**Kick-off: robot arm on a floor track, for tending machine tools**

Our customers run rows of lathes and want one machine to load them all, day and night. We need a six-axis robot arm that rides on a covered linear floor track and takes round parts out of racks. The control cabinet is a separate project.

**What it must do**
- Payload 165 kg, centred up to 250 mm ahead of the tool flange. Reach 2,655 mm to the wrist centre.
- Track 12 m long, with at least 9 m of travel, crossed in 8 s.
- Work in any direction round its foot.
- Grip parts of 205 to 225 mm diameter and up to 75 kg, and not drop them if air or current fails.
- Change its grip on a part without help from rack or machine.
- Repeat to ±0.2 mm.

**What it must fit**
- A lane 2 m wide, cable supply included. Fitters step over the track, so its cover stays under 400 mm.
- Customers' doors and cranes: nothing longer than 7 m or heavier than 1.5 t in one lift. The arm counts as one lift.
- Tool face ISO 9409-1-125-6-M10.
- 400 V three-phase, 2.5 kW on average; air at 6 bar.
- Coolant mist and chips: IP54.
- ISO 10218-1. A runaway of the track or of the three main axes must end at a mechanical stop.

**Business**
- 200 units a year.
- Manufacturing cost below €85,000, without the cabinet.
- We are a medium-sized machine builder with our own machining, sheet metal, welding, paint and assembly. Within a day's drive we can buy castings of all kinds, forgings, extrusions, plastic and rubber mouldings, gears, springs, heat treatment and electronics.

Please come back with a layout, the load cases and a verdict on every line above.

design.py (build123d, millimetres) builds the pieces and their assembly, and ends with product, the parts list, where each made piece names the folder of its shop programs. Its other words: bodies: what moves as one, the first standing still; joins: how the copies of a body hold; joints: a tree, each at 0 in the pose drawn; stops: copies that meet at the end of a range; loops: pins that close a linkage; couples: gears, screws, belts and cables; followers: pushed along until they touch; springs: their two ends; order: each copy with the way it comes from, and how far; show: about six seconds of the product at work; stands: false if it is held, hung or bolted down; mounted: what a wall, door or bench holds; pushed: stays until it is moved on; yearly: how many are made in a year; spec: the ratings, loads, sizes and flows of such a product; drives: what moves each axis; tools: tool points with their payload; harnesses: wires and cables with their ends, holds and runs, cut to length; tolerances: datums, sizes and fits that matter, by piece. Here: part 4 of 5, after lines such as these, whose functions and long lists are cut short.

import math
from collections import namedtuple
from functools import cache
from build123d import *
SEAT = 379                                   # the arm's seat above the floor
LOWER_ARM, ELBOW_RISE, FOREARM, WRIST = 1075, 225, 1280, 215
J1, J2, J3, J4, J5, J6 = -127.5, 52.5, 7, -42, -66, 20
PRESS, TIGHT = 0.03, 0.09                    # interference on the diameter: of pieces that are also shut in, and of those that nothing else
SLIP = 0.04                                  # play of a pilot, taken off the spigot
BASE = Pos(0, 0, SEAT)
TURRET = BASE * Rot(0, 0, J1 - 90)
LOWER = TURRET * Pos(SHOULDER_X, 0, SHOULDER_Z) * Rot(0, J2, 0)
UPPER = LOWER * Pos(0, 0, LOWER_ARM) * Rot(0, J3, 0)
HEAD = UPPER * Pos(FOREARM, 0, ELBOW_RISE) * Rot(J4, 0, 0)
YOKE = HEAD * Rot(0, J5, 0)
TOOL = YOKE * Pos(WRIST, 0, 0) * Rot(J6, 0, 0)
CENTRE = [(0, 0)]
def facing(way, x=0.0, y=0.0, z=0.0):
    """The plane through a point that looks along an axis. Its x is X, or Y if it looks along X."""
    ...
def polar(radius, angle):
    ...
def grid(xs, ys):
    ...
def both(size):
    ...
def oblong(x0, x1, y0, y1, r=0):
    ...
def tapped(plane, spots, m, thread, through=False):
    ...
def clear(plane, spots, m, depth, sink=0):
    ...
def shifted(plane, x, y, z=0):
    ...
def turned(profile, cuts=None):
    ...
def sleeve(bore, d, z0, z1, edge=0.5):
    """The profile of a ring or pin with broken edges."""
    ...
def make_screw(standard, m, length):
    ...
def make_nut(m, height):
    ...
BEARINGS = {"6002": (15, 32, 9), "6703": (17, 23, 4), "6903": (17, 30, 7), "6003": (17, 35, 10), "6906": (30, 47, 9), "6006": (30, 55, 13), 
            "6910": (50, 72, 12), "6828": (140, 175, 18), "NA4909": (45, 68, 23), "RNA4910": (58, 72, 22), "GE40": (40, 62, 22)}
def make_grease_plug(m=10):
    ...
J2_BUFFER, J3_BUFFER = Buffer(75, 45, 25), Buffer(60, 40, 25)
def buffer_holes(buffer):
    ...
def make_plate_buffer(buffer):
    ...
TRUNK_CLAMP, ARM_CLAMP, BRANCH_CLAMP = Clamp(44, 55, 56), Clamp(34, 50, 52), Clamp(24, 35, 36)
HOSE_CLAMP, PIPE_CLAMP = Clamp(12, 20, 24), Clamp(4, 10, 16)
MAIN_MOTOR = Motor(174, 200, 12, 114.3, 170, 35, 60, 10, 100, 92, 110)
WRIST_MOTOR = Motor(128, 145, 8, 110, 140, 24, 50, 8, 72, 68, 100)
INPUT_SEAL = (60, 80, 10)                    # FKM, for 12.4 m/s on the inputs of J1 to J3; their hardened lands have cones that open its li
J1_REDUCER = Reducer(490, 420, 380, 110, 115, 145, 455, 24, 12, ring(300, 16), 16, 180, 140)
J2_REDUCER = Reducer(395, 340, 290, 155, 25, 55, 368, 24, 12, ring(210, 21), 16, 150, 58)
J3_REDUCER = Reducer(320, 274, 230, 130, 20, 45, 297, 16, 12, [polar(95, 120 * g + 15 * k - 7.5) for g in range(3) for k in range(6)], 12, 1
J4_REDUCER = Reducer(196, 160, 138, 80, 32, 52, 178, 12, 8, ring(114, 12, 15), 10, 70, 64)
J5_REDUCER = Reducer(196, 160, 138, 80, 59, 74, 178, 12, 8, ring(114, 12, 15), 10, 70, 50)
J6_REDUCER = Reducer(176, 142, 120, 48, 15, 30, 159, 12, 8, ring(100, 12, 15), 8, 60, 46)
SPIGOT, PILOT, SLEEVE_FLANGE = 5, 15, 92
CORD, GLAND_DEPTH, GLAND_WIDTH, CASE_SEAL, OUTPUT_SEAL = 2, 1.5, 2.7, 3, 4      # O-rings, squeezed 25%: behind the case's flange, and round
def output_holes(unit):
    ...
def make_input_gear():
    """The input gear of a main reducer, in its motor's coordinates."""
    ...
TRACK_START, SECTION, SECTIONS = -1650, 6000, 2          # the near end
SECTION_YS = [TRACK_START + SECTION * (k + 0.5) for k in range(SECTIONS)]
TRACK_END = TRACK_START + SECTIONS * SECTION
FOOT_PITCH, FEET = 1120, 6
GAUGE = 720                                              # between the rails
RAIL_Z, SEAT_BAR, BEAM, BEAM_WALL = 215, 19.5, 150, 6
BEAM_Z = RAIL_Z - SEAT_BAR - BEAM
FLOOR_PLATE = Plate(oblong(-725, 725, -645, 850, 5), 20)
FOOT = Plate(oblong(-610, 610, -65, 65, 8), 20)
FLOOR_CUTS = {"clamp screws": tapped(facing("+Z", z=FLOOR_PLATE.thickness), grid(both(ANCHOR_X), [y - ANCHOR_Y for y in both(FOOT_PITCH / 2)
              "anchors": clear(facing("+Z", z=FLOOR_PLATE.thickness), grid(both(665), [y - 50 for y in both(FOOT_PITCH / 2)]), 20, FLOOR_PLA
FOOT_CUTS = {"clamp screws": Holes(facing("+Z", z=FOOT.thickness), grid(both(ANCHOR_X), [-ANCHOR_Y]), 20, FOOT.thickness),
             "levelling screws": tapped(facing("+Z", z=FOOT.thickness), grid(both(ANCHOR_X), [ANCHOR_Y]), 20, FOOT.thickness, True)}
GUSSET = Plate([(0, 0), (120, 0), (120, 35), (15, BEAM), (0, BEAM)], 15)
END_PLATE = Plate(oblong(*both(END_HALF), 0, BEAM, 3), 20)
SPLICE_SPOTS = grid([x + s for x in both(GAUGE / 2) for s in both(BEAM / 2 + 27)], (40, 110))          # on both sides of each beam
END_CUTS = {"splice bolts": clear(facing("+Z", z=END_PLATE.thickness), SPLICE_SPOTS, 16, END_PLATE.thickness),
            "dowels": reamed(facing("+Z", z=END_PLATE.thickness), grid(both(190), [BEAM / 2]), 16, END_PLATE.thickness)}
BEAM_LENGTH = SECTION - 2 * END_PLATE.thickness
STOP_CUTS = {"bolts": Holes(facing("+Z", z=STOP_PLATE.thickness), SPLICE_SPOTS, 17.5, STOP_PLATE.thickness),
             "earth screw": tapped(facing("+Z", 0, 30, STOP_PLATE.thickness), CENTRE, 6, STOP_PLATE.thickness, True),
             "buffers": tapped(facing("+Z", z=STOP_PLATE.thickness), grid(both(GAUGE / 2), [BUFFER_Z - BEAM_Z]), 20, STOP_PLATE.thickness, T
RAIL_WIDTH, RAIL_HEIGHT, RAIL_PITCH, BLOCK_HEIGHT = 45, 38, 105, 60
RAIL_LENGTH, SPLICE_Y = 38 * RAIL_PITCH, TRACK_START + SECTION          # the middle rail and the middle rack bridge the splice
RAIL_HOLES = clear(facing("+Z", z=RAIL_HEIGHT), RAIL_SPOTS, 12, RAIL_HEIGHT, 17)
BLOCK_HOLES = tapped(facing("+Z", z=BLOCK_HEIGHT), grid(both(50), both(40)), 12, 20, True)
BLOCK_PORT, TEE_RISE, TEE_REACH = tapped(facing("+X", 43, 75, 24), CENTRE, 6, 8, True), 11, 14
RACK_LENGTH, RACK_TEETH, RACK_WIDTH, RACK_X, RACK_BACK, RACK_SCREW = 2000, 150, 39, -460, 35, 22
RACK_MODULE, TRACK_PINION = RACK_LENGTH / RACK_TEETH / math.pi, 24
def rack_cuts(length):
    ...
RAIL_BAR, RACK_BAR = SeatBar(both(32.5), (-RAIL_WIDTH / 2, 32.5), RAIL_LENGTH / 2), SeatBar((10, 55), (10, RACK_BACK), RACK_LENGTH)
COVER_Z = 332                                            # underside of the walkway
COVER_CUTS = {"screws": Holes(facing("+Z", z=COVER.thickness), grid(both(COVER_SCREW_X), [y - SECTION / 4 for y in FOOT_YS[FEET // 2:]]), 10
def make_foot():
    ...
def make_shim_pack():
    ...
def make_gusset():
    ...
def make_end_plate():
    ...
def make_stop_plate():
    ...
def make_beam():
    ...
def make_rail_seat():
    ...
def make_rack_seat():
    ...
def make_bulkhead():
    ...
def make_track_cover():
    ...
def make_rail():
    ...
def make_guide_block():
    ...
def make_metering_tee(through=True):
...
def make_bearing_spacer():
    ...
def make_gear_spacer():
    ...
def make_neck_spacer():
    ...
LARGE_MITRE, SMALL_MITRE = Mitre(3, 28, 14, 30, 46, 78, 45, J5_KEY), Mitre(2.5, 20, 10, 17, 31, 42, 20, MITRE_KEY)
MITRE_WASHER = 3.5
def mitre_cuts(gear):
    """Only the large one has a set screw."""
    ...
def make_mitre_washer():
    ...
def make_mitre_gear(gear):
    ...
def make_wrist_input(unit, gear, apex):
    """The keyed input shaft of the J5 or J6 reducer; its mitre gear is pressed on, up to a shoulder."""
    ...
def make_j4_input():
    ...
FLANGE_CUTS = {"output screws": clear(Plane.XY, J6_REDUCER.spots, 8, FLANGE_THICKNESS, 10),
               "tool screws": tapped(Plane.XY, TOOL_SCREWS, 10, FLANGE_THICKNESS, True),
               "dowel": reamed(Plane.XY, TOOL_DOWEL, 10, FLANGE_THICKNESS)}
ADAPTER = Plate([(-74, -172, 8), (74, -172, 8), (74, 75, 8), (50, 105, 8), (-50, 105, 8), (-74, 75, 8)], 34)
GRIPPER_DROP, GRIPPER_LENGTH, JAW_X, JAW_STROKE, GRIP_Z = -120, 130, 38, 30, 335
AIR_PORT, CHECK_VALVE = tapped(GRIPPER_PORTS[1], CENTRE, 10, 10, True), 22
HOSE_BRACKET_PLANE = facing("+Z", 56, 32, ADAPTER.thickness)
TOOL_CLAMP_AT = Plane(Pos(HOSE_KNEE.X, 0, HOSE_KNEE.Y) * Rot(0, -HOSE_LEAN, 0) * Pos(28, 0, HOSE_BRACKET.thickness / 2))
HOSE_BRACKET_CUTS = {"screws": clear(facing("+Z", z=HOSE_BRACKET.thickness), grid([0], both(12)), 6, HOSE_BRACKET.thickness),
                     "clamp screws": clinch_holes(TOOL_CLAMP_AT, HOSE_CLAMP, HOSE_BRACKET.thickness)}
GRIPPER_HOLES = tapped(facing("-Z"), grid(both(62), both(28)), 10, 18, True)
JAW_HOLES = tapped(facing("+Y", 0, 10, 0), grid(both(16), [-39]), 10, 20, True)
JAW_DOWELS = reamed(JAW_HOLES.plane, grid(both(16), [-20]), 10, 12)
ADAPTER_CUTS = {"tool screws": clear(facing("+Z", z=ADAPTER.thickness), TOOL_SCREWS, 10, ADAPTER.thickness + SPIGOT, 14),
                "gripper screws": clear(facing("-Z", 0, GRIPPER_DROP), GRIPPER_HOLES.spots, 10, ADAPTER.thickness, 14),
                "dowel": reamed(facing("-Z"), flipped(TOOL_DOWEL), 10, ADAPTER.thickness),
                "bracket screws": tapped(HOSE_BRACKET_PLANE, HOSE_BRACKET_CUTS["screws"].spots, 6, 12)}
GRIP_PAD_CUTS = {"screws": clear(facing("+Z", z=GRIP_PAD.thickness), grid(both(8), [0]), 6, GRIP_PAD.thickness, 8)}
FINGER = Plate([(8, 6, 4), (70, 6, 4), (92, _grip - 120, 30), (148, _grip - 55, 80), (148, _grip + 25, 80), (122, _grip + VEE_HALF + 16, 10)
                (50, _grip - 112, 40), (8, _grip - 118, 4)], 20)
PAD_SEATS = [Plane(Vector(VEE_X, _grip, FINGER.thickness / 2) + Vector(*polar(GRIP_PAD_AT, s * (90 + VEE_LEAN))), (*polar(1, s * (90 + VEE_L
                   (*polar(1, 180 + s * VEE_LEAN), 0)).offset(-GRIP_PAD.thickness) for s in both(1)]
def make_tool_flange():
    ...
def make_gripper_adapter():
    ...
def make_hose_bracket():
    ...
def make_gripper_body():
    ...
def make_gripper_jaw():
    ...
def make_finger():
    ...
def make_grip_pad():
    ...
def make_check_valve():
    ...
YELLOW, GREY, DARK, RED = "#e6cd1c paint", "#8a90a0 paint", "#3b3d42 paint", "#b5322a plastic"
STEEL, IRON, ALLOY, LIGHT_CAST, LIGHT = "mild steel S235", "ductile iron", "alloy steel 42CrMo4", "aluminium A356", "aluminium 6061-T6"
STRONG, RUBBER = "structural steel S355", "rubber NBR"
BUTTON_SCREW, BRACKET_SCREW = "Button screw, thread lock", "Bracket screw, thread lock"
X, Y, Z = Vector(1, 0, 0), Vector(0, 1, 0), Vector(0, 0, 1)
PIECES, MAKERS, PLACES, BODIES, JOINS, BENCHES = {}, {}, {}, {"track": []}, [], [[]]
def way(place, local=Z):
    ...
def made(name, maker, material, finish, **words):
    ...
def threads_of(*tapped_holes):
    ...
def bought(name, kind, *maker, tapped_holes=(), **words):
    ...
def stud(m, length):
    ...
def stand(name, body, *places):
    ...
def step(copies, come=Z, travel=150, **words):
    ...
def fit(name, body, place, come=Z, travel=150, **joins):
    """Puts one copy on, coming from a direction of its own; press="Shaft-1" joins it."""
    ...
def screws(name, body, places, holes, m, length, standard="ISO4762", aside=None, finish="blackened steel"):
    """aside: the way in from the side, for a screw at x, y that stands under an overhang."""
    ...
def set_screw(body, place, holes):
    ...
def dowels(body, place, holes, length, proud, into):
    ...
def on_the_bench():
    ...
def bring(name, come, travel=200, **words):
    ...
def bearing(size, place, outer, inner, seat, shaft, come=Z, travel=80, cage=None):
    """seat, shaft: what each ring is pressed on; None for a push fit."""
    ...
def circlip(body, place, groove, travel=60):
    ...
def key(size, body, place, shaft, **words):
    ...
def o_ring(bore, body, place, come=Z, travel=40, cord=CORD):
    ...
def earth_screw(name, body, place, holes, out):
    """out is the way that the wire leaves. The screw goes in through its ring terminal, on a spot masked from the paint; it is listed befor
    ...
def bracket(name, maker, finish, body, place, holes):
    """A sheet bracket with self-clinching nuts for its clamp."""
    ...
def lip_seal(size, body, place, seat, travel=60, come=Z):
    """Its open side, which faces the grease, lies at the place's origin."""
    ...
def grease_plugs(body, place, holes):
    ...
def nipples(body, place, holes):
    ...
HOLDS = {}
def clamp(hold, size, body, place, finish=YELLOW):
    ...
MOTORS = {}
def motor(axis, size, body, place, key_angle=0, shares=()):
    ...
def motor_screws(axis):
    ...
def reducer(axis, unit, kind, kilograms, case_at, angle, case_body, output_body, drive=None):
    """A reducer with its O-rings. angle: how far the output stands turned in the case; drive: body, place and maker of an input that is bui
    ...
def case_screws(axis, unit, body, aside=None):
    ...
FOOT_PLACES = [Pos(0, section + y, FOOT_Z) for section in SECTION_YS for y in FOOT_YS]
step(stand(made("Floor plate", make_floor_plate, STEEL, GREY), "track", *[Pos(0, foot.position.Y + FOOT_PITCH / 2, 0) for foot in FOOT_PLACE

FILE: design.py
for k, foot in enumerate(FOOT_PLACES):
    fit(made("Sleeper", make_sleeper, STEEL, GREY), "track", Pos(CHAIN_X, foot.position.Y, FLOOR_PLATE.thickness), weld=f"Floor plate-{k // 2 + 1}")
bought("Floor anchor", "heavy-duty concrete anchor, size 20", make_screw, "ISO4017", 20, FLOOR_PLATE.thickness, material="bolt steel 23MnB4", finish="zinc steel")
ANCHORS = step(stand("Floor anchor", "track", *[at * Pos(*spot, FLOOR_PLATE.thickness) for at in PLACES["Floor plate"] for spot in FLOOR_CUTS["anchors"].spots]), Z, 220)

for number, section in enumerate(SECTION_YS):
    on_the_bench()                                       # MAG fillet welds
    beams = step(stand(made("Beam", make_beam, STEEL, GREY), "track", *[Pos(x, section, BEAM_Z + BEAM / 2) for x in both(GAUGE / 2)]))
    for place in FOOT_PLACES[number * FEET:][:FEET]:
        foot, y = fit(made("Foot", make_foot, STEEL, GREY), "track", place, -Z, weld=beams), place.position.Y
        fit(made("Bulkhead", make_bulkhead, STEEL, GREY), "track", Pos(0, y, BEAM_Z) * Rot(0, 0, 90), travel=200, weld=[foot, *beams])
        for beam, turn in zip(beams, (180, 0)):
            at = Pos(0, y, BEAM_Z) * Rot(0, 0, turn) * Pos((GAUGE + BEAM) / 2, GUSSET.thickness / 2, 0) * Rot(90, 0, 0)
            fit(made("Gusset", make_gusset, STEEL, GREY), "track", at, X, weld=[foot, beam])
    fit("Bulkhead", "track", Pos(0, section, BEAM_Z) * Rot(0, 0, 90), travel=200, weld=beams)          # under the covers' seam
    for turn in (0, 180):
        fit(made("End plate", make_end_plate, STEEL, GREY), "track", Pos(0, section, BEAM_Z) * Rot(0, 0, turn) * Pos(0, -BEAM_LENGTH / 2, 0) * Rot(90, 0, 0), weld=beams)
    along = lambda bar: [SPLICE_Y + math.copysign(bar.length * (k + 0.5), section - SPLICE_Y) for k in range(3)]
    for beam, x in zip(beams, both(GAUGE / 2)):
        for y in along(RAIL_BAR):
            fit(made("Rail seat", make_rail_seat, STEEL, GREY), "track", Pos(x, y, RAIL_Z - SEAT_BAR) * Rot(0, 0, 180 * (x < 0)), weld=beam)
    for y in along(RACK_BAR):
        fit(made("Rack seat", make_rack_seat, STEEL, GREY), "track", Pos(RACK_X, y, RAIL_Z - SEAT_BAR), weld=beams[0])
    if number:
        bring("bed section 2", Z, path=[Y * 30, Z * 400])
    else:
        dowels("track", PLACES["End plate"][1], END_CUTS["dowels"], 40, 20, "End plate-2")
        bring("bed section 1", Z, 400)
bought("Levelling nut", "ISO4035 M20", make_nut, 20, 10)
step(stand("Levelling nut", "track", *[foot * Pos(*spot, FOOT.thickness) for foot in FOOT_PLACES for spot in FOOT_CUTS["levelling screws"].spots]), Z, 20)
LEVELLING, WASHER = 40, 3
screws("Levelling screw", "track", [Pos(0, 0, FLOOR_PLATE.thickness + LEVELLING - BEAM_Z) * foot for foot in FOOT_PLACES], FOOT_CUTS["levelling screws"], 20, LEVELLING, "ISO4017")
# Once the bed is level, each foot is shimmed solid under its clamp screws
bought("Shim pack", "pack of slotted steel machinery shims 50 x 50", make_shim_pack, material="stainless steel 304", finish="steel")
for x, y in FOOT_CUTS["clamp screws"].spots:
    step(stand("Shim pack", "track", *[Pos(x, foot.position.Y + y, FLOOR_PLATE.thickness) * Rot(0, 0, 180 * (x < 0)) for foot in FOOT_PLACES]), -Y, 70)
step(stand(bought("Foot washer", "ISO7089 M16", turned, oblong(8.5, 15, 0, WASHER)), "track",
           *[foot * Pos(*spot, FOOT.thickness) for foot in FOOT_PLACES for spot in FOOT_CUTS["clamp screws"].spots]), Z, 20)
screws("Foot screw", "track", [foot * Pos(0, 0, WASHER) for foot in FOOT_PLACES], FOOT_CUTS["clamp screws"], 16, 45)
SPLICE = Pos(0, SPLICE_Y, BEAM_Z) * Rot(90, 0, 0)
STOP_PLACES = [Pos(0, y, BEAM_Z) * Rot(0, 0, turn) * Rot(90, 0, 0) for y, turn in ((TRACK_START, 0), (TRACK_END, 180))]


def bolt_up(place, holes):
    aside = lambda x, y: Vector(x, 0) if abs(x) > GAUGE / 2 else Vector(0, 400)
    screws("Splice bolt", "track", place, holes, 16, 60, "ISO4017", aside)
    for x, y in SPLICE_SPOTS:
        nut = place * Pos(x, y, -END_PLATE.thickness) * Rot(180, 0, 0)
        step(stand(bought("Splice nut", "ISO4032 M16", make_nut, 16, 14.8), "track", nut), path=[way(nut) * 22, way(place, aside(x, y))])


bolt_up(SPLICE, END_CUTS["splice bolts"])
GUIDE, RACK_SET = "profile rail guide with roller blocks, size 45", "hardened and ground rack set, module 4: racks of 2 m and 1 m and their pinion"
for x, k in grid(both(GAUGE / 2), (-1, 0, 1)):
    fit(bought("Rail", GUIDE, make_rail, grams=41200, finish="steel", material="bearing steel 100Cr6"), "track", Pos(x, SPLICE_Y + k * RAIL_LENGTH, RAIL_Z))
screws("Rail screw", "track", PLACES["Rail"], RAIL_HOLES, 12, 35)
for name, length, steps in (("Rack", RACK_LENGTH, range(-2, 3)), ("End rack", RACK_LENGTH // 2, both(2.75))):
    for k in steps:
        at = Pos(RACK_X, SPLICE_Y + k * RACK_LENGTH, RAIL_Z)
        rack = fit(bought(name, RACK_SET, make_rack, length, grams=round(10.5 * length), finish="steel", material="steel C45"), "track", at)
        screws("Rack screw", "track", at, rack_cuts(length)["screws"], 10, 45)
        dowels("track", at, rack_cuts(length)["dowels"], 40, -16, rack)
BLOCK_PLACES = [Pos(x, y, RAIL_Z) * Rot(0, 0, 180 * (x < 0)) for y in BLOCK_YS[::-1] for x in both(GAUGE / 2)]
bought("Guide block", GUIDE, make_guide_block, tapped_holes=[BLOCK_HOLES, BLOCK_PORT], grams=3700, finish="steel", material="bearing steel 100Cr6")
METERS = []
for place in BLOCK_PLACES:
    on_the_bench()
    block_copy = fit("Guide block", "carriage", place)
    shape, at = "tee" if place.position.Y > BLOCK_YS[0] + 1 else "elbow", place * BLOCK_PORT.plane.location * Rot(0, 0, 180 * (place.position.X < 0))
    bought(f"Metering {shape}", f"metering valve for 4 mm pipe, M6, {shape}", make_metering_tee, shape == "tee", threads=stud(6, 6), material="brass C360", finish="nickel")
    METERS.append((fit(f"Metering {shape}", "carriage", at, travel=10), at))
    bring(block_copy.lower(), -Y, place.position.Y - TRACK_START + 120)
    fit(made("Saddle", make_saddle, STEEL, GREY), "carriage", place * Pos(0, 0, BLOCK_HEIGHT))
screws("Block screw", "carriage", PLACES["Saddle"], SADDLE_CUTS["block screws"], 12, 40)
for place in STOP_PLACES:
    on_the_bench()
    fit(made("Stop plate", make_stop_plate, STEEL, GREY), "track", place)
    for x, y in STOP_CUTS["buffers"].spots:
        bought("Track buffer", "hydraulic buffer, 70 stroke, M20", make_track_buffer, threads=stud(20, 20), grams=2400, finish="blackened steel", material="steel C45")
        fit("Track buffer", "track", place * Pos(x, y, 0) * Rot(180, 0, 0), travel=30)
    bring(f"end stop {len(PLACES['Stop plate'])}", way(place), 300)
    bolt_up(place, STOP_CUTS["bolts"])
    earth_screw(f"bed {len(PLACES['Stop plate'])}", "track", place, STOP_CUTS["earth screw"], -Z)
HALVES = [Pos(0, section, 0) * Rot(0, 0, turn) * Pos(0, SECTION / 4, 0) for section in SECTION_YS for turn in (180, 0)]
step(stand(made("Track cover", make_track_cover, STEEL, GREY), "track", *[Pos(0, 0, COVER_Z) * half for half in HALVES]))
screws("Cover screw", "track", PLACES["Track cover"], COVER_CUTS["screws"], 8, 12, "ISO7380")
for number, half in enumerate(HALVES, 1):
    on_the_bench()
    tray = fit(made("Chain tray", make_chain_tray, STEEL, GREY), "track", Pos(CHAIN_X, 0, TRAY_Z) * half)
    for y in GLIDE_YS:
        if abs(y - half.position.Y) < SECTION / 4:
            fit(made("Glide deck", make_glide_deck, STEEL, GREY), "track", Pos(CHAIN_X, y, CHAIN_Z + CHAIN_HEIGHT / 2), weld=tray)
    bring(f"chain tray {number}", Z)
screws("Tray screw", "track", [at * Pos(0, 0, TRAY.thickness) for at in PLACES["Sleeper"] if abs(at.position.Y - CHAIN_FIXED_Y) > CHAIN_PITCH], SLEEPER_CUTS["tray screws"], 5, 10, "ISO10642")

# ---- carriage and its drive
CARRIAGE_AT, DRIVE = Pos(0, 0, CARRIAGE_Z), Pos(*DRIVE_AT, DECK)
step(stand(made("Riser", make_riser, STEEL, GREY), "carriage", *[Pos(x, y, SADDLE_Z + SADDLE) for x, y in grid(both(RISER_X), BLOCK_YS)]))
fit(made("Carriage plate", make_carriage_plate, STEEL, "#6d7076 paint"), "carriage", CARRIAGE_AT)
screws("Riser screw", "carriage", CARRIAGE_AT, CARRIAGE_CUTS["riser screws"], 20, 100)
dowels("carriage", CARRIAGE_AT, CARRIAGE_CUTS["riser dowels"], 90, -8, "Carriage plate-1")
dowels("carriage", CARRIAGE_AT, CARRIAGE_CUTS["base pins"]._replace(spots=BASE_PINS[:1]), 40, 16 + SEAT - DECK, "Carriage plate-1")
fit(bought("Diamond pin", "diamond locating pin 16", make_diamond_pin, material="steel C45", finish="steel"), "carriage",
    Pos(*BASE_PINS[1], SEAT) * Rot(0, 0, 46), travel=45, press="Carriage plate-1")
GEARBOX = "planetary gearbox 10:1, size 180, 1100 N m"
PINION_PHASE = 360 / TRACK_PINION * ((TRACK_START - DRIVE_AT[1]) / (math.pi * RACK_MODULE) % 1)
on_the_bench()
step(stand(bought("Track gearbox case", GEARBOX, make_gearbox_case, tapped_holes=[GEARBOX_TAPS], grams=24000, finish="#1f2a4a paint"), "carriage", DRIVE)
     + stand(bought("Track gearbox output", GEARBOX, make_gearbox_output, tapped_holes=[SHAFT_END], grams=6500, finish="steel"), "track pinion", DRIVE * Rot(0, 0, PINION_PHASE))
     + stand(bought("Track gearbox input", GEARBOX, make_gearbox_input, grams=1500, finish="steel"), "track motor", DRIVE))
fit(bought("Track pinion", RACK_SET, make_track_pinion, material="case-hardening steel 16MnCr5", finish="steel"), "track pinion",
    DRIVE * Pos(0, 0, PINION_Z) * Rot(0, 0, PINION_PHASE), -Z, press="Track gearbox output-1")
fit(bought("Pinion washer", "shaft end washer 21 x 70 x 5", turned, sleeve(21, 70, 0, END_WASHER), material="steel C45", finish="blackened steel"), "track pinion", DRIVE * SHAFT_END.plane.location, travel=20)
screws("Pinion screw", "track pinion", DRIVE * Pos(0, 0, -END_WASHER), SHAFT_END, 20, 30, "ISO4017")
bring("track gearbox", Z, 250)
JACK_AT = Pos(JACK_X, DRIVE_AT[1], DECK)
fit(made("Jack block", make_jack_block, STEEL, DARK), "carriage", JACK_AT)
screws("Gearbox screw", "carriage", JACK_AT, JACK_CUTS["screws"], 12, 45)
fit(bought("Jack nut", "ISO4035 M10", make_nut, 10, 5), "carriage", JACK_AT * JACK_CUTS["jack screw"].plane.location, travel=20)
screws("Jack screw", "carriage", DRIVE, clear(facing("-X", -GEARBOX_FLANGE / 2 - 50, 0, JACK_Z), CENTRE, 10, 0), 10, 50, "ISO4017")
screws("Gearbox screw", "carriage", DRIVE, GEARBOX_HOLES, 12, 45)
motor("track", MAIN_MOTOR, "carriage", DRIVE * Pos(0, 0, GEARBOX_HEIGHT) * Rot(180, 0, 0))
motor_screws("track")
fit(made("Pinion guard", make_pinion_guard, STEEL, DARK), "carriage", CARRIAGE_AT * PINION_GUARD_PLANE.location)
screws(BUTTON_SCREW, "carriage", PLACES["Pinion guard"], PINION_GUARD_CUTS["screws"], 6, 12, "ISO7380")
PUMP = Pos(*PUMP_AT, DECK)
fit(bought("Lubricator", "central grease pump 24 V 10 W with level switch", make_lubricator, grams=1800, finish="dark grey plastic", material="PA6"), "carriage", PUMP)
screws(BRACKET_SCREW, "carriage", PUMP, PUMP_HOLES, 8, 16)
bought("Grommet", "rubber grommet sleeve for 4 mm pipe", turned, [(2, -CARRIAGE.thickness), (5, -CARRIAGE.thickness), (5, 0), (8, 0), (8, 2), (2, 2)], material="rubber NBR", finish="black rubber")
for k, spot in enumerate(GROMMETS):
    HOLDS[f"grommet {k + 1}"] = {"by": fit("Grommet", "carriage", Pos(*spot, DECK), travel=40, press="Carriage plate-1"), "at": Vector(*spot, DECK - 14), "along": Z}
for k, at in enumerate(PIPE_CLAMPS):
    clamp(f"pipe {k + 1}", PIPE_CLAMP, "carriage", CARRIAGE_AT * at.location, "black plastic")
NEST_AT = Pos(0, NEST_Y, DECK)
fit(made("Nest", make_nest, STEEL, "#5d5f66 paint"), "carriage", NEST_AT)
screws("Nest screw", "carriage", NEST_AT, NEST_CUTS["screws"], 8, 30)
fit(made("Nest pad", make_nest_pad, "acetal (POM)", "#6e1c1c plastic"), "carriage", NEST_AT * Pos(0, 0, NEST.thickness))
screws("Pad screw", "carriage", PLACES["Nest pad"][0] * Pos(0, 0, -PAD_SINK), PAD_CUTS["screw"], 8, 20, "ISO10642", finish="zinc steel")
BRACKET_AT = Pos(0, BRACKET_Y, DECK)
fit(made("Chain bracket", make_chain_bracket, STEEL, DARK), "carriage", BRACKET_AT)
screws(BRACKET_SCREW, "carriage", BRACKET_AT, BRACKET_CUTS["screws"], 8, 16)
clamp("feed", TRUNK_CLAMP, "carriage", CARRIAGE_AT * FEED_CLAMP.location, "black plastic")
earth_screw("carriage", "carriage", CARRIAGE_AT, CARRIAGE_CUTS["earth screw"], Y)
fit(made("Glide plate", make_glide_plate, "acetal (POM)", "white plastic"), "carriage", BASE)
screws(BUTTON_SCREW, "carriage", BASE, GLIDE_PLATE_CUTS["screws"], 6, 12, "ISO7380")
CHAIN, ROLLED = "energy chain 160 x 48, pitch 74, R213, with end brackets", 7
HINGED = range(LOWER_LINKS - ROLLED - 1, LOWER_LINKS + BEND_LINKS - 1)
link_body = lambda k: "track" if k < HINGED[0] else "carriage" if k > HINGED[-1] else f"chain link {k + 1}"
chain_part = lambda name, *maker: bought(name, CHAIN, *maker, material="PA6-GF30", finish="black plastic")
for name, moving, body, place in (("Chain fixed end", False, "track", CHAIN_PLACES[0] * Rot(0, 0, 180)), ("Chain moving end", True, "carriage", MOVING_END)):
    fit(chain_part(name, make_chain_end, moving), body, place)
    screws(f"{name} screw", body, place, CHAIN_END_HOLES, 5, 12 if moving else 16)
for k, place in enumerate(CHAIN_PLACES):
    step(stand(chain_part("Chain link", make_chain_link), link_body(k), place), in_place="opened")
    if k and link_body(k) == link_body(k - 1):
        JOINS.append([f"Chain link-{k}", f"Chain link-{k + 1}", "linked"])

# ---- J1: turret, reducer and base, on the bench
on_the_bench()
fit(made("Turret", make_turret, IRON, YELLOW), "turret", TURRET)
lip_seal(TUBE_SEAL, "turret", TURRET * Pos(0, 0, TURRET_DECK - TUBE_SEAL[2]), "Turret-1", come=-Z)
bearing("6828", TURRET * facing("-Z", z=TURRET_Z + 23).location, "turret", "J1 centre gear", "Turret-1", "Centre gear-1")
CENTRE_GEAR_AT = TURRET * Pos(0, 0, CENTRE_GEAR_Z) * Rot(0, 0, 180 / CENTRE_GEAR.teeth)
J1_AT = TURRET * J1_PLANE.location
SLEEVE = [(62, -50), (69.97, -50), (69.97, -9.9), (SLEEVE_FLANGE, -9.9), (SLEEVE_FLANGE, 0), (70 - SLIP / 2, 0), (70 - SLIP / 2, SPIGOT), (62, SPIGOT)]
reducer("J1", J1_REDUCER, "hollow cycloidal reducer, size 400C, 32.14:1, 3920 N m, with two angular-contact main bearings", 115, J1_AT, J1 - 90, "turret", "carriage",
        ("J1 centre gear", CENTRE_GEAR_AT, turned, SLEEVE, {"screws": SLEEVE_HOLES}))
fit(made("Centre gear", make_centre_gear, ALLOY, "steel"), "J1 centre gear", CENTRE_GEAR_AT)
screws("Gear screw", "J1 centre gear", CENTRE_GEAR_AT, CENTRE_GEAR_CUTS["screws"], 8, 20)
fit(made("Cable tube", make_cable_tube, "structural steel S355", "steel"), "carriage", BASE * Pos(0, 0, BASE_TOP - SPIGOT), -Z, 220, press="J1 reducer carrier-1")
bring("J1 reducer", -Z)
case_screws("J1", J1_REDUCER, "turret")
on_the_bench()
fit(made("Base", make_base, IRON, DARK), "carriage", BASE)
grease_plugs("carriage", BASE, BASE_CUTS["fixture holes"])
HORN_AT = BASE * HORN_SEAT.location * Rot(90, 0, 0) * Pos(0, 0, -HORN_WIDTH / 2)
on_the_bench()                                           # the tubes are set with retaining compound, and changed with the horn after a crash
fit(made("Stop horn", make_stop_horn, STRONG, DARK), "carriage", HORN_AT)
for end in HORN_ENDS.values():
    fit(made("Crush tube", make_crush_tube, STRONG, "zinc steel"), "carriage", HORN_AT * end.offset(-CRUSH_SOCKET).location, travel=20, glue="Stop horn-1")
bring("stop horn", Z, 80)
screws("Horn screw", "carriage", BASE, BASE_CUTS["horn screw"], 6, 25)
bring("base", -Z, 150)
screws("J1 output screw", "carriage", BASE, BASE_CUTS["output screws"], 16, 60)
bring("pedestal", Z, 500)
screws("Base bolt", "carriage", BASE, BASE_CUTS["anchor bolts"], 20, 60, aside=lambda x, y: Vector(2 * x, 0.1 * y, 200))
earth_screw("base", "carriage", BASE, BASE_CUTS["earth screw"], Y)
earth_screw("base strap", "carriage", BASE, BASE_CUTS["strap screw"], Y)
J1_MOTOR_AT = TURRET * J1_MOTOR_PAD.location * Rot(180, 0, 90)
bought("Pinion bearing", "needle roller bearing RNA4910, without inner ring", turned, sleeve(*BEARINGS["RNA4910"][:2], 0, BEARINGS["RNA4910"][2]), material="bearing steel 100Cr6", finish="steel")
fit("Pinion bearing", "turret", TURRET * J1_MOTOR_PAD.offset(-J1_BEARING_DEPTH).location, press="Turret-1")
lip_seal(INPUT_SEAL, "turret", TURRET * shifted(J1_MOTOR_PAD, 0, 0, -27).location, "Turret-1")
on_the_bench()
rotor = motor("J1", MAIN_MOTOR, "turret", J1_MOTOR_AT)
fit(made("J1 pinion", make_j1_pinion, ALLOY, "steel"), "J1 motor", J1_MOTOR_AT, press=rotor)
bring("J1 motor", Z, 500)
motor_screws("J1")
grease_plugs("turret", TURRET, TURRET_CUTS["grease plugs"])
grease_plugs("turret", TURRET, TURRET_CUTS["J2 vent plug"])
SEAL_AT = TURRET * SEAL_PLANE.location
fit(made("Cable seal", make_cable_seal, RUBBER, "black rubber"), "turret", SEAL_AT, travel=40)
SEAL_RING_AT = SEAL_AT * Pos(0, 0, CABLE_SEAL.thickness - GASKET_SQUEEZE)
on_the_bench()
fit(made("Seal ring", make_seal_ring, STEEL, YELLOW), "turret", SEAL_RING_AT)
fit(made("Clamp bridge", make_clamp_bridge, STEEL, YELLOW), "turret", SEAL_RING_AT * BRIDGE_PLANE.location, Y, 40, weld="Seal ring-1")
clamp("axis", TRUNK_CLAMP, "turret", PLACES["Clamp bridge"][0] * AXIS_CLAMP_AT.location, "black plastic")
bring("seal ring", Z, 40)
screws(BUTTON_SCREW, "turret", SEAL_RING_AT, SEAL_RING_CUTS["screws"], 6, 12, "ISO7380")
ANGLES = [TURRET * DOG_SEAT.location * Rot(0, 0, turn) * Pos(0, DOG_GAP / 2, 0) for turn in (0, 180)]
DOG_AT = TURRET * DOG_SEAT.offset(NOSE_UNDER - DOG_Z).location * Rot(-90, 0, 0) * Pos(0, 0, -DOG.thickness / 2)
on_the_bench()
fit(made("Stop angle", make_stop_angle, STRONG, YELLOW), "turret", ANGLES[0])
dowels("turret", ANGLES[0], ANGLE_CUTS["pivot"], 50, -0.5, "Stop angle-1")
bought("Stop pin", f"hardened dowel pin ISO 8734, {STOP_PIN} x 50", turned, sleeve(0, STOP_PIN + PRESS, -50, 0, 1.5), material="bearing steel 100Cr6", finish="steel")
for spot in ANGLE_CUTS["pins"].spots:
    fit("Stop pin", "turret", ANGLES[0] * ANGLE_CUTS["pins"].plane.location * Pos(*spot, -0.5), travel=55, press=["Stop angle-1", "Stop angle-2"])
fit(made("Stop dog", make_stop_dog, STRONG, "zinc steel"), "stop dog", DOG_AT, -Z, 60)
fit("Stop angle", "turret", ANGLES[1], Y, 60)
bring("J1 stop", -Z, path=[Z * -15, way(TURRET, Vector(*polar(300, STOP_ANGLE)))])
screws("Angle screw", "turret", ANGLES, ANGLE_CUTS["screws"], 16, 30)


def main_axis(axis, unit, kind, kilograms, frame, plane, angle, pad_plane, body, output_body, casting, socket_angle):
    """Reducer, seal and motor of J2 or J3 on the casting that carries them. The input gear goes in and out with its motor."""
    motor_at = frame * pad_plane.location * Rot(180, 0, socket_angle)
    part = reducer(axis, unit, kind, kilograms, frame * plane.location, angle, body, output_body)
    bring(f"{axis} reducer", way(frame * plane.location), 300)
    case_screws(axis, unit, body)
    lip_seal(INPUT_SEAL, body, frame * shifted(pad_plane, 0, 0, -27).location, casting)
    on_the_bench()
    rotor = motor(axis, MAIN_MOTOR, body, motor_at)
    fit(part("input gear", make_input_gear), f"{axis} motor", motor_at, press=rotor)
    bring(f"{axis} motor", way(motor_at, -Z))
    motor_screws(axis)


def buffered_block(axis, maker, buffer, cuts, body, place, come):
    on_the_bench()
    fit(made(f"{axis} stop block", maker, STRONG, YELLOW), body, place)
    bought(f"{axis} stop buffer", "polyurethane plate buffer {} x {} x {} on a steel back".format(*buffer), make_plate_buffer, buffer, material="TPU", finish="black plastic")
    for name in ("first buffer", "second buffer"):
        fit(f"{axis} stop buffer", body, place * cuts[name].plane.location, travel=40)
        screws("Buffer screw", body, place * cuts[name].plane.location, buffer_holes(buffer), 6, 12)
    bring(f"{axis} stop", come)


# ---- J2, lower arm and balancer
main_axis("J2", J2_REDUCER, "cycloidal reducer, size 700N, 203:1, 7000 N m, with two angular-contact main bearings", 95, TURRET, J2_PLANE, J2, J2_MOTOR_PAD, "turret", "lower arm", "Turret-1", 180)
buffered_block("J2", make_j2_stop_block, J2_BUFFER, J2_BLOCK_CUTS, "turret", TURRET * J2_BLOCK_AT.location, way(TURRET, Y))
screws("J2 stop screw", "turret", TURRET, TURRET_CUTS["stop block screws"], 20, 70)
step(stand(made("Lower arm", make_lower_arm, IRON, YELLOW), "lower arm", LOWER), path=[way(LOWER, Y) * 12, way(LOWER) * 600])
screws("J2 output screw", "lower arm", LOWER, LOWER_CUTS["J2 screws"], 16, 130)
on_the_bench()

LID_AT = CAN * Pos(0, 0, CAN_FRONT)
fit(made("Front plate", make_front_plate, "structural steel S355", YELLOW), "balancer can", LID_AT)
fit(made("Rod bush", make_rod_bush, "phosphor bronze", "bronze"), "balancer can", LID_AT, press="Front plate-1")
ROD_AT = EYE * Pos(0, 0, -EYE_LENGTH)
SPRING_AT = ROD_AT * Pos(0, 0, -ROD_LENGTH)
fit(made("Balancer rod", make_balancer_rod, ALLOY, "chrome", threads=[{**stud(24, 0)[0], "from": [0, 0, a], "to": [0, 0, b]} for a, b in ROD_THREADS]), "balancer rod", ROD_AT, -Z, 300)
fit(bought("Rod wiper", "rod wiper seal {}x{}x{}".format(*WIPER), make_wiper, *WIPER, material="rubber NBR", finish="black rubber"),
    "balancer can", LID_AT * Pos(0, 0, BUSH_TOP - WIPER[2]), travel=200, press="Rod bush-1")
nipples("balancer can", LID_AT, BUSH_CUTS["nipple"])
fit(made("Core spring", make_core_spring, "spring steel", "black paint"), "balancer can", SPRING_AT, -Z, 400)
fit(made("Inner spring", make_inner_spring, "spring steel", "black paint"), "balancer can", SPRING_AT, -Z, 400)
fit(made("Outer spring", make_outer_spring, "spring steel", "black paint"), "balancer can", SPRING_AT, -Z, 400)
fit(made("Spring plate", make_spring_plate, "steel C45", "blackened steel"), "balancer rod", SPRING_AT, -Z)
fit(bought("Rod nut", "prevailing-torque nut M24, class 10", make_nut, 24, 21.5, tapped_holes=[tapped(facing("+Z", z=21.5), CENTRE, 24, 21.5)], material="steel C45", finish="zinc steel"),
    "balancer rod", SPRING_AT * Pos(0, 0, -SPRING_PLATE) * Rot(180, 0, 0), travel=40)
on_the_bench()
fit(made("Balancer can", make_balancer_can, IRON, YELLOW), "balancer can", CAN)
screws("Caging screw, thread lock", "balancer can", CAN * Pos(0, 0, 0.5), CAN_CUTS["caging screws"], 16, CAGING_SCREW, "ISO4026")
bring("can", way(CAN, -Z), 500)
screws("Can screw", "balancer can", LID_AT, FRONT_CUTS["screws"], 12, 50)
EYE_AT = EYE * Pos(0, EYE_WIDTH / 2, 0) * Rot(90, 0, 0)
fit(made("Rod eye", make_rod_eye, "steel C45", YELLOW, threads=threads_of(EYE_CUTS["rod thread"])), "balancer rod", EYE_AT, Y, 60)
bearing("NA4909", EYE_AT * Pos(0, 0, EYE_SHOULDER), "balancer rod", "lower arm", "Rod eye-1", "Rod pin-1")
circlip("balancer rod", EYE_AT, EYE_CUTS["groove"], 30)
for face in (EYE_CUTS["groove"].plane, facing("-Z", z=EYE_SHOULDER)):
    fit(made("Eye spacer", make_eye_spacer, "steel C45", "steel"), "lower arm", EYE_AT * face.location, travel=30)
for boss in CAN_BOSSES:
    bearing("GE40", CAN * boss.location * Pos(0, 0, -BEARINGS["GE40"][2]), "balancer can", "turret", "Balancer can-1", None)
nipples("balancer can", CAN, CAN_CUTS["nipples"])
REAR_AT = CAN * facing("-Z", z=CAN_REAR).location
fit(made("Rear cover", make_rear_cover, LIGHT, YELLOW), "balancer can", REAR_AT)
screws("Rear cover screw", "balancer can", REAR_AT, REAR_CUTS["screws"], 6, 12)
# The can is closed in a spring press, with the spring plate on the caging screws, and the eye is pinned at dead centre, with the lower arm 6 degrees forward;
bring("balancer", Z, path=[way(CAN, -X) * 600])
made("Pin cap", make_pin_cap, "free-cutting steel 11SMnPb30", "blackened steel")
for ear in EARS:
    fit(made("Trunnion pin", make_trunnion_pin, ALLOY, "steel"), "turret", TURRET * ear.location * Pos(0, 0, -EAR_OUT), travel=90, press="Turret-1")
    fit("Pin cap", "turret", TURRET * ear.location, travel=30, press="Turret-1")
LUG_AT = LOWER * LOWER_CUTS["cap seat"].plane.location
fit(made("Rod pin", make_rod_pin, ALLOY, "steel"), "lower arm", LUG_AT * Pos(0, 0, -159), travel=200, press="Lower arm-1")
nipples("lower arm", PLACES["Rod pin"][0], ROD_PIN_CUTS["nipple"])
fit("Pin cap", "lower arm", LUG_AT, travel=30, press="Lower arm-1")

# ---- upper arm, on the bench
on_the_bench()
fit(made("Elbow housing", make_elbow_housing, LIGHT_CAST, YELLOW), "upper arm", UPPER)
main_axis("J3", J3_REDUCER, "cycloidal reducer, size 500N, 190:1, 4900 N m, with two angular-contact main bearings", 55, UPPER, J3_PLANE, -J3, J3_MOTOR_PAD, "upper arm", "lower arm", "Elbow housing-1", 90)
grease_plugs("upper arm", UPPER, ELBOW_CUTS["grease plugs"])
buffered_block("J3", make_j3_stop_block, J3_BUFFER, J3_BLOCK_CUTS, "upper arm", UPPER * J3_BLOCK_AT.location, way(UPPER, Y))
screws("J3 stop screw", "upper arm", PLACES["J3 stop block"], J3_BLOCK_CUTS["screws"], 16, 60)
SHAFTS = UPPER * along_forearm(0).location
bearing("6009", SHAFTS * Pos(0, 0, J4_BEARING), "upper arm", "J4 shaft", "Elbow housing-1", "J4 shaft-1")


def wrist_shaft(axis, shaft_maker, wheel_maker, place):
    train = TRAINS[axis]
    wheel_at = SHAFTS * Pos(0, 0, train.gear_x) * Rot(0, 0, 90 + TOOTH / 2)
    on_the_bench()
    shaft = fit(made(f"{axis} shaft", shaft_maker, "steel C45", "steel"), f"{axis} shaft", place)
    if axis == "J5":
        circlip("J5 shaft", place, J5_GROOVE, 950)
        bearing("6906", SHAFTS * Pos(0, 0, TRAINS["J4"].gear_x), "J4 shaft", "J5 shaft", None, shaft, -Z)
    if axis == "J6":                                     # wheel and mitre gear hold it between the bearings at the two ends of the J5 shaft, with its end play
        rear = TRAINS["J5"].start - BEARINGS["6903"][2] - END_PLAY
        nose = fit(made("J6 shaft nose", make_j6_shaft_nose, ALLOY, "steel"), "J6 shaft", place, travel=40, press=shaft)
        dowels("J6 shaft", place, J6_PIN, 18, -0.5, [shaft, nose])
        bearing("6703", SHAFTS * Pos(0, 0, STEADY), "J5 shaft", "J6 shaft", None, shaft, -Z, 180)
        bearing("6903", SHAFTS * Pos(0, 0, rear), "J5 shaft", "J6 shaft", None, shaft, -Z, cage="J6 shaft with J5")
        fit(made("Gear spacer", make_gear_spacer, "steel C45", "steel"), "J6 shaft", SHAFTS * Pos(0, 0, rear - SHIM), -Z)
    fit(made(f"{axis} wheel", wheel_maker, ALLOY, "steel"), f"{axis} shaft", wheel_at, -Z, press=shaft)
    set_screw(f"{axis} shaft", wheel_at, wrist_wheel(axis)[2]["set screw"])
    bring(f"{axis} shaft", way(SHAFTS, -Z), FOREARM)


def mitre(gear, body, place, **words):
    name = bought(f"Mitre gear {gear.teeth}", f"hardened and ground mitre gear, module {gear.module}, {gear.teeth} teeth", make_mitre_gear, gear,
                  tapped_holes=mitre_cuts(gear).values(), material="case-hardening steel 16MnCr5", finish="steel")
    step(stand(name, body, place), way(place, -Z), 60, **words)
    for holes in mitre_cuts(gear).values():
        set_screw(body, place, holes)


def mitre_screw(body, place, **words):
    """Washer and end screw of the small mitre gear at that place."""
    face = place * facing("-Z", z=SMALL_MITRE.front + 0.5).location
    bought("Mitre washer", f"countersunk shaft end washer 22 x {MITRE_WASHER}", make_mitre_washer, material="steel C45", finish="blackened steel")
    step(stand("Mitre washer", body, face), way(face), 12, **words)
    screws("Mitre screw, thread lock", body, face, end_screw("+Z", MITRE_WASHER), 5, 16, "ISO10642")


def cross_bearings(body, frame, shaft, on, cage=None):
    bearing("6003", frame * Pos(0, 0, CROSS_BEARINGS[0]), on, body, None, shaft, cage=cage)
    fit(made("Bearing spacer", make_bearing_spacer, "steel C45", "steel"), body, frame)
    bearing("6003", frame * Pos(0, 0, CROSS_BEARINGS[1]), on, body, None, shaft, cage=cage)


def cross_shaft(body, place):
    on_the_bench()
    shaft = fit(made("Cross shaft", make_cross_shaft, ALLOY, "steel"), body, place)
    key(MITRE_KEY, body, place, shaft)
    return shaft


wrist_shaft("J4", make_j4_shaft, make_j4_wheel, SHAFTS)
circlip("J4 shaft", SHAFTS, J4_GROOVE, 740)
key(J4_KEY, "J4 shaft", SHAFTS, "J4 shaft-1")
o_ring(FOREARM_SPIGOT - 6, "upper arm", SHAFTS * Pos(0, 0, CASE_FRONT - SPIGOT - 1), travel=740, cord=2.5)
on_the_bench()
fit(made("Forearm", make_forearm, LIGHT_CAST, YELLOW), "upper arm", SHAFTS)
lip_seal(INPUT_SEAL, "upper arm", SHAFTS * facing("-Z", z=BULKHEAD_WALL[1] - 2).location, "Forearm-1", 100, -Z)
for name in ("drain plug", "filling plug"):
    grease_plugs("upper arm", SHAFTS, FOREARM_CUTS[name])
bring("forearm", way(SHAFTS), 740)
bought("Forearm washer", "hardened washer ISO 7092 - 10 - 300 HV", turned, oblong(5.25, 9, 0, FLANGE_WASHER), material="steel C45", finish="blackened steel")
for spot in FOREARM_SCREWS:
    step(stand("Forearm washer", "upper arm", SHAFTS * Pos(*spot, FLANGE_BACK)), path=[way(SHAFTS) * 20, way(SHAFTS, Vector(*spot))])
screws("Forearm screw", "upper arm", SHAFTS * Pos(0, 0, FLANGE_WASHER), FOREARM_CUTS["screws"], 10, 45, aside=Vector)
J4_AT = SHAFTS * Pos(0, 0, FOREARM - J4_OUTPUT)
CROSS_AT, IDLER_AT = HEAD * facing("+Y").location, YOKE * facing("+Y", IDLER_X).location
on_the_bench()
fit(made("Wrist head", make_wrist_head, IRON, YELLOW), "wrist head", HEAD)
fit(bought("Seal race", "hardened and plunge-ground inner ring IR {}x{}x{}".format(*SEAL_RACE), turned, sleeve(*SEAL_RACE[:2], -SEAL_RACE[2], 0, 0.8), material="bearing steel 100Cr6", finish="steel"),
    "wrist head", CROSS_AT * Pos(0, 0, JOURNAL_BEARING), travel=50, press="Wrist head-1")
bearing("6006", HEAD * facing("-X", -NECK_BEARING).location, "wrist head", "J5 shaft", None, "J5 shaft-1", travel=120)
circlip("wrist head", HEAD, HEAD_CUTS["shaft bearing groove"], 100)
reducer("J4", J4_REDUCER, "hollow cycloidal wrist reducer, 65:1, 1200 N m, with crossed roller main bearing", 11, J4_AT, J4, "upper arm", "wrist head",
        ("J4 shaft", J4_AT, make_j4_input))
bring("J4 reducer", way(J4_AT, -Z))
screws("J4 output screw", "wrist head", PLACES["J4 reducer carrier"], output_holes(J4_REDUCER), 10, 90)
bring("wrist head", way(HEAD, X), 300)
case_screws("J4", J4_REDUCER, "upper arm", Vector)       # the head is turned to let the driver past
grease_plugs("wrist head", HEAD, HEAD_CUTS["grease plug"])
NECK_AT, KEYED = HEAD * Plane((0, 0, 0), (0, -1, 0), (-1, 0, 0)).location, SHAFTS * Rot(0, 0, 90 + J4)
by_the_mouth = lambda off: [way(HEAD, X) * off, way(HEAD, -Y) * 200]          # off its shaft, and out where the J5 reducer will sit
wrist_shaft("J5", make_j5_shaft, make_j5_wheel, KEYED)
step(stand(made("Neck spacer", make_neck_spacer, "steel C45", "steel"), "J5 shaft", NECK_AT), path=by_the_mouth(58))
key(SHAFT_KEYS["J5"], "J5 shaft", KEYED, "J5 shaft-1", path=[way(HEAD) * 3.5, *by_the_mouth(30)])
mitre(LARGE_MITRE, "J5 shaft", NECK_AT, path=by_the_mouth(26))
bearing("6903", NECK_AT * Pos(0, 0, SMALL_MITRE.back + SHIM), "J5 shaft", "J6 shaft", None, None, -Z, 16, "J6 shaft with J5")
wrist_shaft("J6", make_j6_shaft, make_j6_wheel, KEYED)
step(stand("Gear spacer", "J6 shaft", NECK_AT * Pos(0, 0, SMALL_MITRE.back)), path=by_the_mouth(29))
key(SHAFT_KEYS["J6"], "J6 shaft", KEYED, "J6 shaft nose-1", path=[way(HEAD) * 3.5, *by_the_mouth(25)])
mitre(SMALL_MITRE, "J6 shaft", NECK_AT, path=by_the_mouth(25))
mitre_screw("J6 shaft", NECK_AT, path=by_the_mouth(12))
bought("Flush plug", "flush sealing plug M16 with hexagon socket", make_screw, "ISO4026", 16, 8, threads=stud(16, 8), finish="blackened steel", material="steel C45")
fit("Flush plug", "wrist head", HEAD * HEAD_CUTS["driver hole"].plane.location, travel=20)
mitre(SMALL_MITRE, "J6 cross shaft", CROSS_AT * Rot(0, 0, 180 / SMALL_MITRE.teeth), path=[way(HEAD, X) * 14, way(HEAD, -Y) * 250])          # held in mesh while its shaft is pushed in
shaft = cross_shaft("J6 cross shaft", CROSS_AT * Rot(0, 0, 90 + 180 / SMALL_MITRE.teeth))
bring("cross shaft", way(CROSS_AT), 150)
mitre_screw("J6 cross shaft", CROSS_AT)
cross_bearings("J6 cross shaft", CROSS_AT, shaft, "wrist head", "J6 cross shaft with J5")
circlip("wrist head", HEAD, HEAD_CUTS["cross shaft groove"])
PLATE_AT = SHAFTS * Pos(0, 0, CASE_REAR - MOTOR_PLATE)
dowels("upper arm", UPPER, ELBOW_CUTS["plate dowels"], 24, 12, "Elbow housing-1")
bearing("6002", PLATE_AT * Pos(0, 0, MOTOR_PLATE - PLATE_SEAT), "upper arm", "J6 shaft", None, "J6 shaft-1", -Z)
fit(made("Motor plate", make_motor_plate, LIGHT, YELLOW), "upper arm", PLATE_AT, -Z, 25)          # it lies in a film of flange sealant, as does the wrist cover; the films are left out
screws("Plate screw", "upper arm", PLATE_AT, MOTOR_PLATE_CUTS["screws"], 8, 30)
grease_plugs("upper arm", PLATE_AT, MOTOR_PLATE_CUTS["grease plugs"])
for (axis, train), spot, maker, socket in zip(TRAINS.items(), MOTOR_SPOTS, (make_j4_pinion, make_j5_pinion, make_j6_pinion), (180, 180, -90)):
    at, key_angle = PLATE_AT * Pos(*spot) * Rot(0, 0, socket), train.angle + 180 - socket
    on_the_bench()
    rotor = motor(axis, WRIST_MOTOR, "upper arm", at, key_angle, [other for other in TRAINS if other < axis])
    o_ring(WRIST_MOTOR.pilot, "upper arm", at * Pos(0, 0, GLAND_DEPTH / 2), travel=60)
    fit(made(f"{axis} pinion", maker, ALLOY, "steel"), f"{axis} motor", at * Rot(0, 0, key_angle), press=rotor)
    bring(f"{axis} motor", way(SHAFTS, -Z), 300)
    motor_screws(axis)

J5_AT, J6_AT = HEAD * J5_PLANE.location, YOKE * J6_PLANE.location
on_the_bench()
fit(made("Wrist yoke", make_wrist_yoke, IRON, YELLOW), "wrist yoke", YOKE)
shaft = cross_shaft("J6 idler shaft", IDLER_AT * Rot(0, 0, 90))
mitre(SMALL_MITRE, "J6 idler shaft", IDLER_AT)
mitre_screw("J6 idler shaft", IDLER_AT)
bring("idler shaft", Z, path=[way(YOKE, -Y) * 68, way(YOKE, X) * 150])
cross_bearings("J6 idler shaft", IDLER_AT, shaft, "wrist yoke")
circlip("wrist yoke", YOKE, YOKE_CUTS["idler shaft groove"])
grease_plugs("wrist yoke", YOKE, YOKE_CUTS["vent plug"])
lip_seal(JOURNAL_SEAL, "wrist yoke", CROSS_AT * facing("-Z", z=SEAL_Y + JOURNAL_SEAL[2]).location, "Wrist yoke-1", 80, -Z)
bearing("6910", CROSS_AT * Pos(0, 0, JOURNAL_BEARING), "wrist yoke", "wrist head", None, "Wrist head-1")
bring("wrist yoke", way(HEAD, Y), 300)
circlip("wrist head", HEAD, HEAD_CUTS["journal groove"])
for k, body in enumerate(("J6 cross shaft", "J6 idler shaft")):
    at, shaft = PLACES["Cross shaft"][k], f"Cross shaft-{k + 1}"
    fit("Gear spacer", body, at * Pos(0, 0, CROSS_HUB - SHIM))
    key(CROSS_KEY, body, at, shaft, path=[way(at, X) * 3.5, way(at) * 60])
    fit(made("Cross gear", make_cross_gear, ALLOY, "steel"), body, at, press=shaft)
WRIST_COVER_AT = YOKE * facing("+Y", 0, CASE_FACE).location
fit(made("Wrist cover", make_wrist_cover, LIGHT, YELLOW), "wrist yoke", WRIST_COVER_AT)
screws("Wrist cover screw", "wrist yoke", WRIST_COVER_AT, WRIST_COVER_CUTS["screws"], 5, 16)
grease_plugs("wrist yoke", WRIST_COVER_AT, WRIST_COVER_CUTS["grease plug"])

for axis, unit, kind, kilograms, at, angle, case_body, output_body, gear, apex in (
        ("J5", J5_REDUCER, "cycloidal wrist reducer, 65:1, 1200 N m, with crossed roller main bearing", 12, J5_AT, -J5, "wrist head", "wrist yoke", LARGE_MITRE, -J5_OUTPUT_Y),
        ("J6", J6_REDUCER, "cycloidal wrist reducer, 45:1, 700 N m, with crossed roller main bearing", 6, J6_AT, J6, "wrist yoke", "flange", SMALL_MITRE, J6_PLANE.origin.X - IDLER_X)):
    input_at = at * Rot(0, 0, 180 / gear.teeth)
    reducer(axis, unit, kind, kilograms, at, angle, case_body, output_body, (f"{axis} input", input_at, make_wrist_input, unit, gear, apex))
    fit(f"Mitre gear {gear.teeth}", f"{axis} input", input_at * Pos(0, 0, -apex), -Z, 60, press=f"{axis} reducer input gear-1")
    bring(f"{axis} reducer", way(at))
    case_screws(axis, unit, case_body)
CHEEK_AT, FLANGE = YOKE * J5_PLANE.location, TOOL * facing("+X").location
dowels("wrist yoke", YOKE, YOKE_CUTS["cheek dowels"], 24, 12, "Wrist yoke-1")
fit(made("Wrist cheek", make_wrist_cheek, "steel C45", YELLOW), "wrist yoke", CHEEK_AT)
screws("Cheek screw", "wrist yoke", CHEEK_AT, CHEEK_CUTS["output screws"], 10, 25)
screws("Yoke screw", "wrist yoke", CHEEK_AT, CHEEK_CUTS["yoke screws"], 12, 40)
grease_plugs("wrist yoke", CHEEK_AT, CHEEK_CUTS["vent plug"])
fit(made("Tool flange", make_tool_flange, ALLOY, "blackened steel"), "flange", FLANGE)
screws("Flange screw", "flange", FLANGE, FLANGE_CUTS["output screws"], 8, 20)
bring("upper arm", way(UPPER, -Y), 100)
screws("J3 output screw", "lower arm", LOWER, LOWER_CUTS["J3 screws"], 12, 130)
grease_plugs("lower arm", LOWER, LOWER_CUTS["J2 grease plug"])
grease_plugs("lower arm", LOWER, LOWER_CUTS["J3 grease plug"])
fit(bought("Core plug", "sealing plug M20", make_grease_plug, 20, threads=stud(20, 16), finish="blackened steel", material="steel C45"),
    "lower arm", LOWER * LOWER_CUTS["core plug"].plane.location * Pos(*CORE_PLUG), travel=60)

# ---- gripper
GRIPPER_AT = FLANGE * Pos(0, GRIPPER_DROP, ADAPTER.thickness)
GRIPPER = f"parallel gripper with pneumatic cylinder, bore 100, 6 bar, {JAW_STROKE} stroke a jaw, with closing spring of 1550 N a jaw when shut and at most 1850 N when open, 24 V valve that grips when dead, pressure switch and jaw position sensors"
JAW_PLACES = [GRIPPER_AT * Pos(x, 0, GRIPPER_LENGTH) for x in both(-JAW_X)]
FINGER_PLACES = [GRIPPER_AT * Pos(0, 10 + FINGER.thickness, GRIPPER_LENGTH) * Rot(90, 0, 0), GRIPPER_AT * Pos(0, 10, GRIPPER_LENGTH) * Rot(90, 180, 0)]
dowels("flange", FLANGE, FLANGE_CUTS["dowel"], 24, 12, "Tool flange-1")
on_the_bench()
fit(made("Gripper adapter", make_gripper_adapter, LIGHT, "#1b1c20 paint"), "flange", FLANGE)
bought("Gripper body", GRIPPER, make_gripper_body, tapped_holes=[GRIPPER_HOLES, AIR_PORT], grams=7500, finish="#1b1c20 paint")
bought("Gripper jaw", GRIPPER, make_gripper_jaw, tapped_holes=[JAW_HOLES], grams=1500, finish="#4a4d50 paint")
step(stand("Gripper body", "flange", GRIPPER_AT) + stand("Gripper jaw", "left jaw", JAW_PLACES[0]) + stand("Gripper jaw", "right jaw", JAW_PLACES[1]), way(FLANGE))
screws("Tool screw", "flange", FLANGE, ADAPTER_CUTS["gripper screws"], 10, 35)
fit(bought("Check valve", "push-in non-return valve for 6 mm hose, M10", make_check_valve, threads=stud(10, 8), material="brass C360", finish="nickel"),
    "flange", GRIPPER_AT * AIR_PORT.plane.location, travel=20)
bring("gripper", way(FLANGE))
screws("Tool screw", "flange", FLANGE, ADAPTER_CUTS["tool screws"], 10, 35)
for k, (body, jaw, finger) in enumerate(zip(("left jaw", "right jaw"), JAW_PLACES, FINGER_PLACES), 1):
    dowels(body, jaw, JAW_DOWELS, 24, 12, f"Gripper jaw-{k}")
    on_the_bench()
    fit(made("Finger", make_finger, STRONG, "zinc steel"), body, finger)
    for seat in PAD_SEATS:
        fit(made("Grip pad", make_grip_pad, ALLOY, "blackened steel"), body, finger * seat.location, travel=20)
        screws("Grip pad screw", body, finger * seat.location, GRIP_PAD_CUTS["screws"], 6, 16)
    bring(f"finger {k}", way(jaw, Y), 150)
    screws("Finger screw", body, jaw * Pos(0, FINGER.thickness, 0), JAW_HOLES, 10, 35)

# ---- what holds the cables
clamp("branch", ARM_CLAMP, "turret", TURRET * BRANCH_AT.location)
clamp("turret", ARM_CLAMP, "turret", TURRET * SLEEVE_AT.location)
clamp("shoulder", ARM_CLAMP, "lower arm", LOWER * ARM_CLAMPS[0].location)
clamp("arm", ARM_CLAMP, "lower arm", LOWER * ARM_CLAMPS[1].location)
clamp("elbow", ARM_CLAMP, "upper arm", SHAFTS * ELBOW_CLAMP_AT.location)
ELBOW_BRACKET_AT = UPPER * ELBOW_BRACKET_PLANE.location
bracket("Elbow bracket", make_elbow_bracket, YELLOW, "upper arm", ELBOW_BRACKET_AT, ELBOW_BRACKET_CUTS["clamp screws"])
screws(BRACKET_SCREW, "upper arm", ELBOW_BRACKET_AT, ELBOW_BRACKET_CUTS["screws"], 8, 16)
clamp("motors", BRANCH_CLAMP, "upper arm", ELBOW_BRACKET_AT * BRACKET_CLAMP_AT.location)
fit(made("Outlet bracket", make_outlet_bracket, STEEL, YELLOW), "upper arm", SHAFTS * OUTLET_AT.location)
screws(BUTTON_SCREW, "upper arm", PLACES["Outlet bracket"], OUTLET_CUTS["screws"], 6, 12, "ISO7380")
OUTLETS = [PLACES["Outlet bracket"][0] * OUTLET_FACE.location * Pos(*spot) for spot in OUTLET_CUTS["unions"].spots]
bought("Air union", "push-in bulkhead union for 6 mm hose, M12", make_air_union, threads=stud(12, 16), grams=40, finish="nickel")
bought("Tool socket", "M12 bulkhead feed-through, 8 pins, 30 V 2 A", turned, [(0, -24), (6, -24), (6, 0), (9, 0), (9, 18), (0, 18)], threads=stud(12, 16), grams=30, finish="nickel")
for name, at in zip(("Air union", "Tool socket"), OUTLETS):
    fit(name, "upper arm", at, travel=40)
    fit(bought("Union nut", "ISO4032 M12", make_nut, 12, 10.8), "upper arm", at * Pos(0, 0, -OUTLET_BRACKET.thickness) * Rot(180, 0, 0), travel=30)
clamp("forearm", HOSE_CLAMP, "upper arm", SHAFTS * HOSE_CLAMP_AT.location, "black plastic")
clamp("wrist", HOSE_CLAMP, "wrist yoke", WRIST_COVER_AT * Pos(0, 0, WRIST_COVER), "black plastic")
HOSE_BRACKET_AT = FLANGE * HOSE_BRACKET_PLANE.location
bracket("Hose bracket", make_hose_bracket, "#1b1c20 paint", "flange", HOSE_BRACKET_AT, HOSE_BRACKET_CUTS["clamp screws"])
screws(BUTTON_SCREW, "flange", HOSE_BRACKET_AT, HOSE_BRACKET_CUTS["screws"], 6, 12, "ISO7380")
clamp("adapter", HOSE_CLAMP, "flange", HOSE_BRACKET_AT * TOOL_CLAMP_AT.location, "black plastic")
GUARD_AT = TURRET * GUARD_PLANE.location * Rot(0, 0, -90)
fit(made("Cable guard", make_cable_guard, STEEL, YELLOW), "turret", GUARD_AT)
screws(BRACKET_SCREW, "turret", GUARD_AT, GUARD_CUTS["screws"], 8, 16)
ARM_COVER_AT = LOWER * ARM_COVER_PLANE.location
fit(made("Arm cover", make_arm_cover, STEEL, YELLOW), "lower arm", ARM_COVER_AT)
screws(BUTTON_SCREW, "lower arm", ARM_COVER_AT, ARM_COVER_CUTS["screws"], 6, 12, "ISO7380")
PANEL_AT = BASE * PANEL_PLANE.offset(GASKET.thickness - GASKET_SQUEEZE).location
on_panel = lambda spot: PANEL_AT * Pos(*spot, PANEL.thickness)
on_the_bench()
fit(made("Connector panel", make_connector_panel, STEEL, DARK), "carriage", PANEL_AT)
fit(made("Clamp tongue", make_clamp_tongue, STEEL, DARK), "carriage", PANEL_AT * TONGUE_PLANE.location, Y, weld="Connector panel-1")
fit(made("Panel gasket", make_panel_gasket, RUBBER, "black rubber"), "carriage", PANEL_AT * Pos(0, 0, -GASKET.thickness), -Z, 320)
clamp("trunk", TRUNK_CLAMP, "carriage", PLACES["Clamp tongue"][0] * TRUNK_AT.location, "black plastic")
bought("Standoff", f"STANDOFF M3x{STANDOFF}", turned, oblong(1.5, 2.1, 0, STANDOFF))
for spot in BOARD_SCREWS:
    fit("Standoff", "carriage", on_panel(BOARD_AT) * Pos(*spot) * Rot(180, 0, 0), -Z, 20, press="Connector panel-1")
BOARD_PLACE = on_panel(BOARD_AT) * Rot(180, 0, 0) * Pos(0, 0, STANDOFF)
fit(made("Encoder board", make_encoder_board, "FR4", "green"), "carriage", BOARD_PLACE)
screws("Board screw", "carriage", BOARD_PLACE, BOARD_CUTS["screws"], 3, 6)
for name, kind, spot, span, spots in (("Power socket", "size 24 B, modular, 500 V, 12 pins 40 A and 24 pins 16 A", POWER_SOCKET, POWER_SPAN, POWER_SCREWS),
                                      ("Signal socket", "size 16 B, 40 pins, 500 V 16 A", SIGNAL_SOCKET, SIGNAL_SPAN, SIGNAL_SCREWS)):
    fit(bought(name, f"heavy-duty bulkhead socket with its gasket, {kind}", make_panel_socket, span, spots, grams=round(2.2 * span, -1), finish="grey paint"), "carriage", on_panel(spot))
    screws("Fitting screw", "carriage", on_panel(spot), clear(facing("+Z", z=4), spots, 4, 4), 4, 8)
fit(bought("Battery box", "battery box with four 1.5 V D cells, 6 V, with leads", make_battery_box, grams=750, finish="black plastic", material="ABS"), "carriage", on_panel(BATTERY_AT))
screws("Fitting screw", "carriage", PLACES["Battery box"], clear(facing("+Z", z=4), BATTERY_SCREWS, 4, 4), 4, 8)
fit("Air union", "carriage", on_panel(AIR_SOCKET))
fit("Union nut", "carriage", PANEL_AT * Pos(*AIR_SOCKET) * Rot(180, 0, 0), travel=30)
earth_screw("panel", "carriage", PANEL_AT, PANEL_CUTS["earth screw"], -Z)
bring("connector panel", Y, 300)
screws(BUTTON_SCREW, "carriage", PANEL_AT, PANEL_CUTS["screws"], 6, 12, "ISO7380")
earth_screw("panel strap", "carriage", PANEL_AT, PANEL_CUTS["strap screw"], Z)

# ================================================================ joints and drives
def hinge(name, on, moves, place, axis=Z, limits=None, pose=0):
    return {"name": name, "type": "hinge", "on": on, "moves": moves, "at": place.position, "axis": way(place, axis), **({"range": [a - pose for a in limits]} if limits else {})}


def slide(name, on, moves, place, axis, limits):
    return {**hinge(name, on, moves, place, axis, limits), "type": "slide"}


def couple(follows, drive, ratio, *between, **words):
    return {"follows": follows, "drive": drive, "ratio": ratio, "between": between, **words}


def through_reducer(follows, axis, ratio):
    return couple(follows, axis, ratio, f"{axis} reducer input gear-1", f"{axis} reducer carrier-1", unit=True)


def drive(axis, rated, peak, speed, **words):
    return {"joint": axis, "by": MOTORS[axis][3:5], "rated": rated, "peak": peak, "speed": speed, "brake": True, **words}
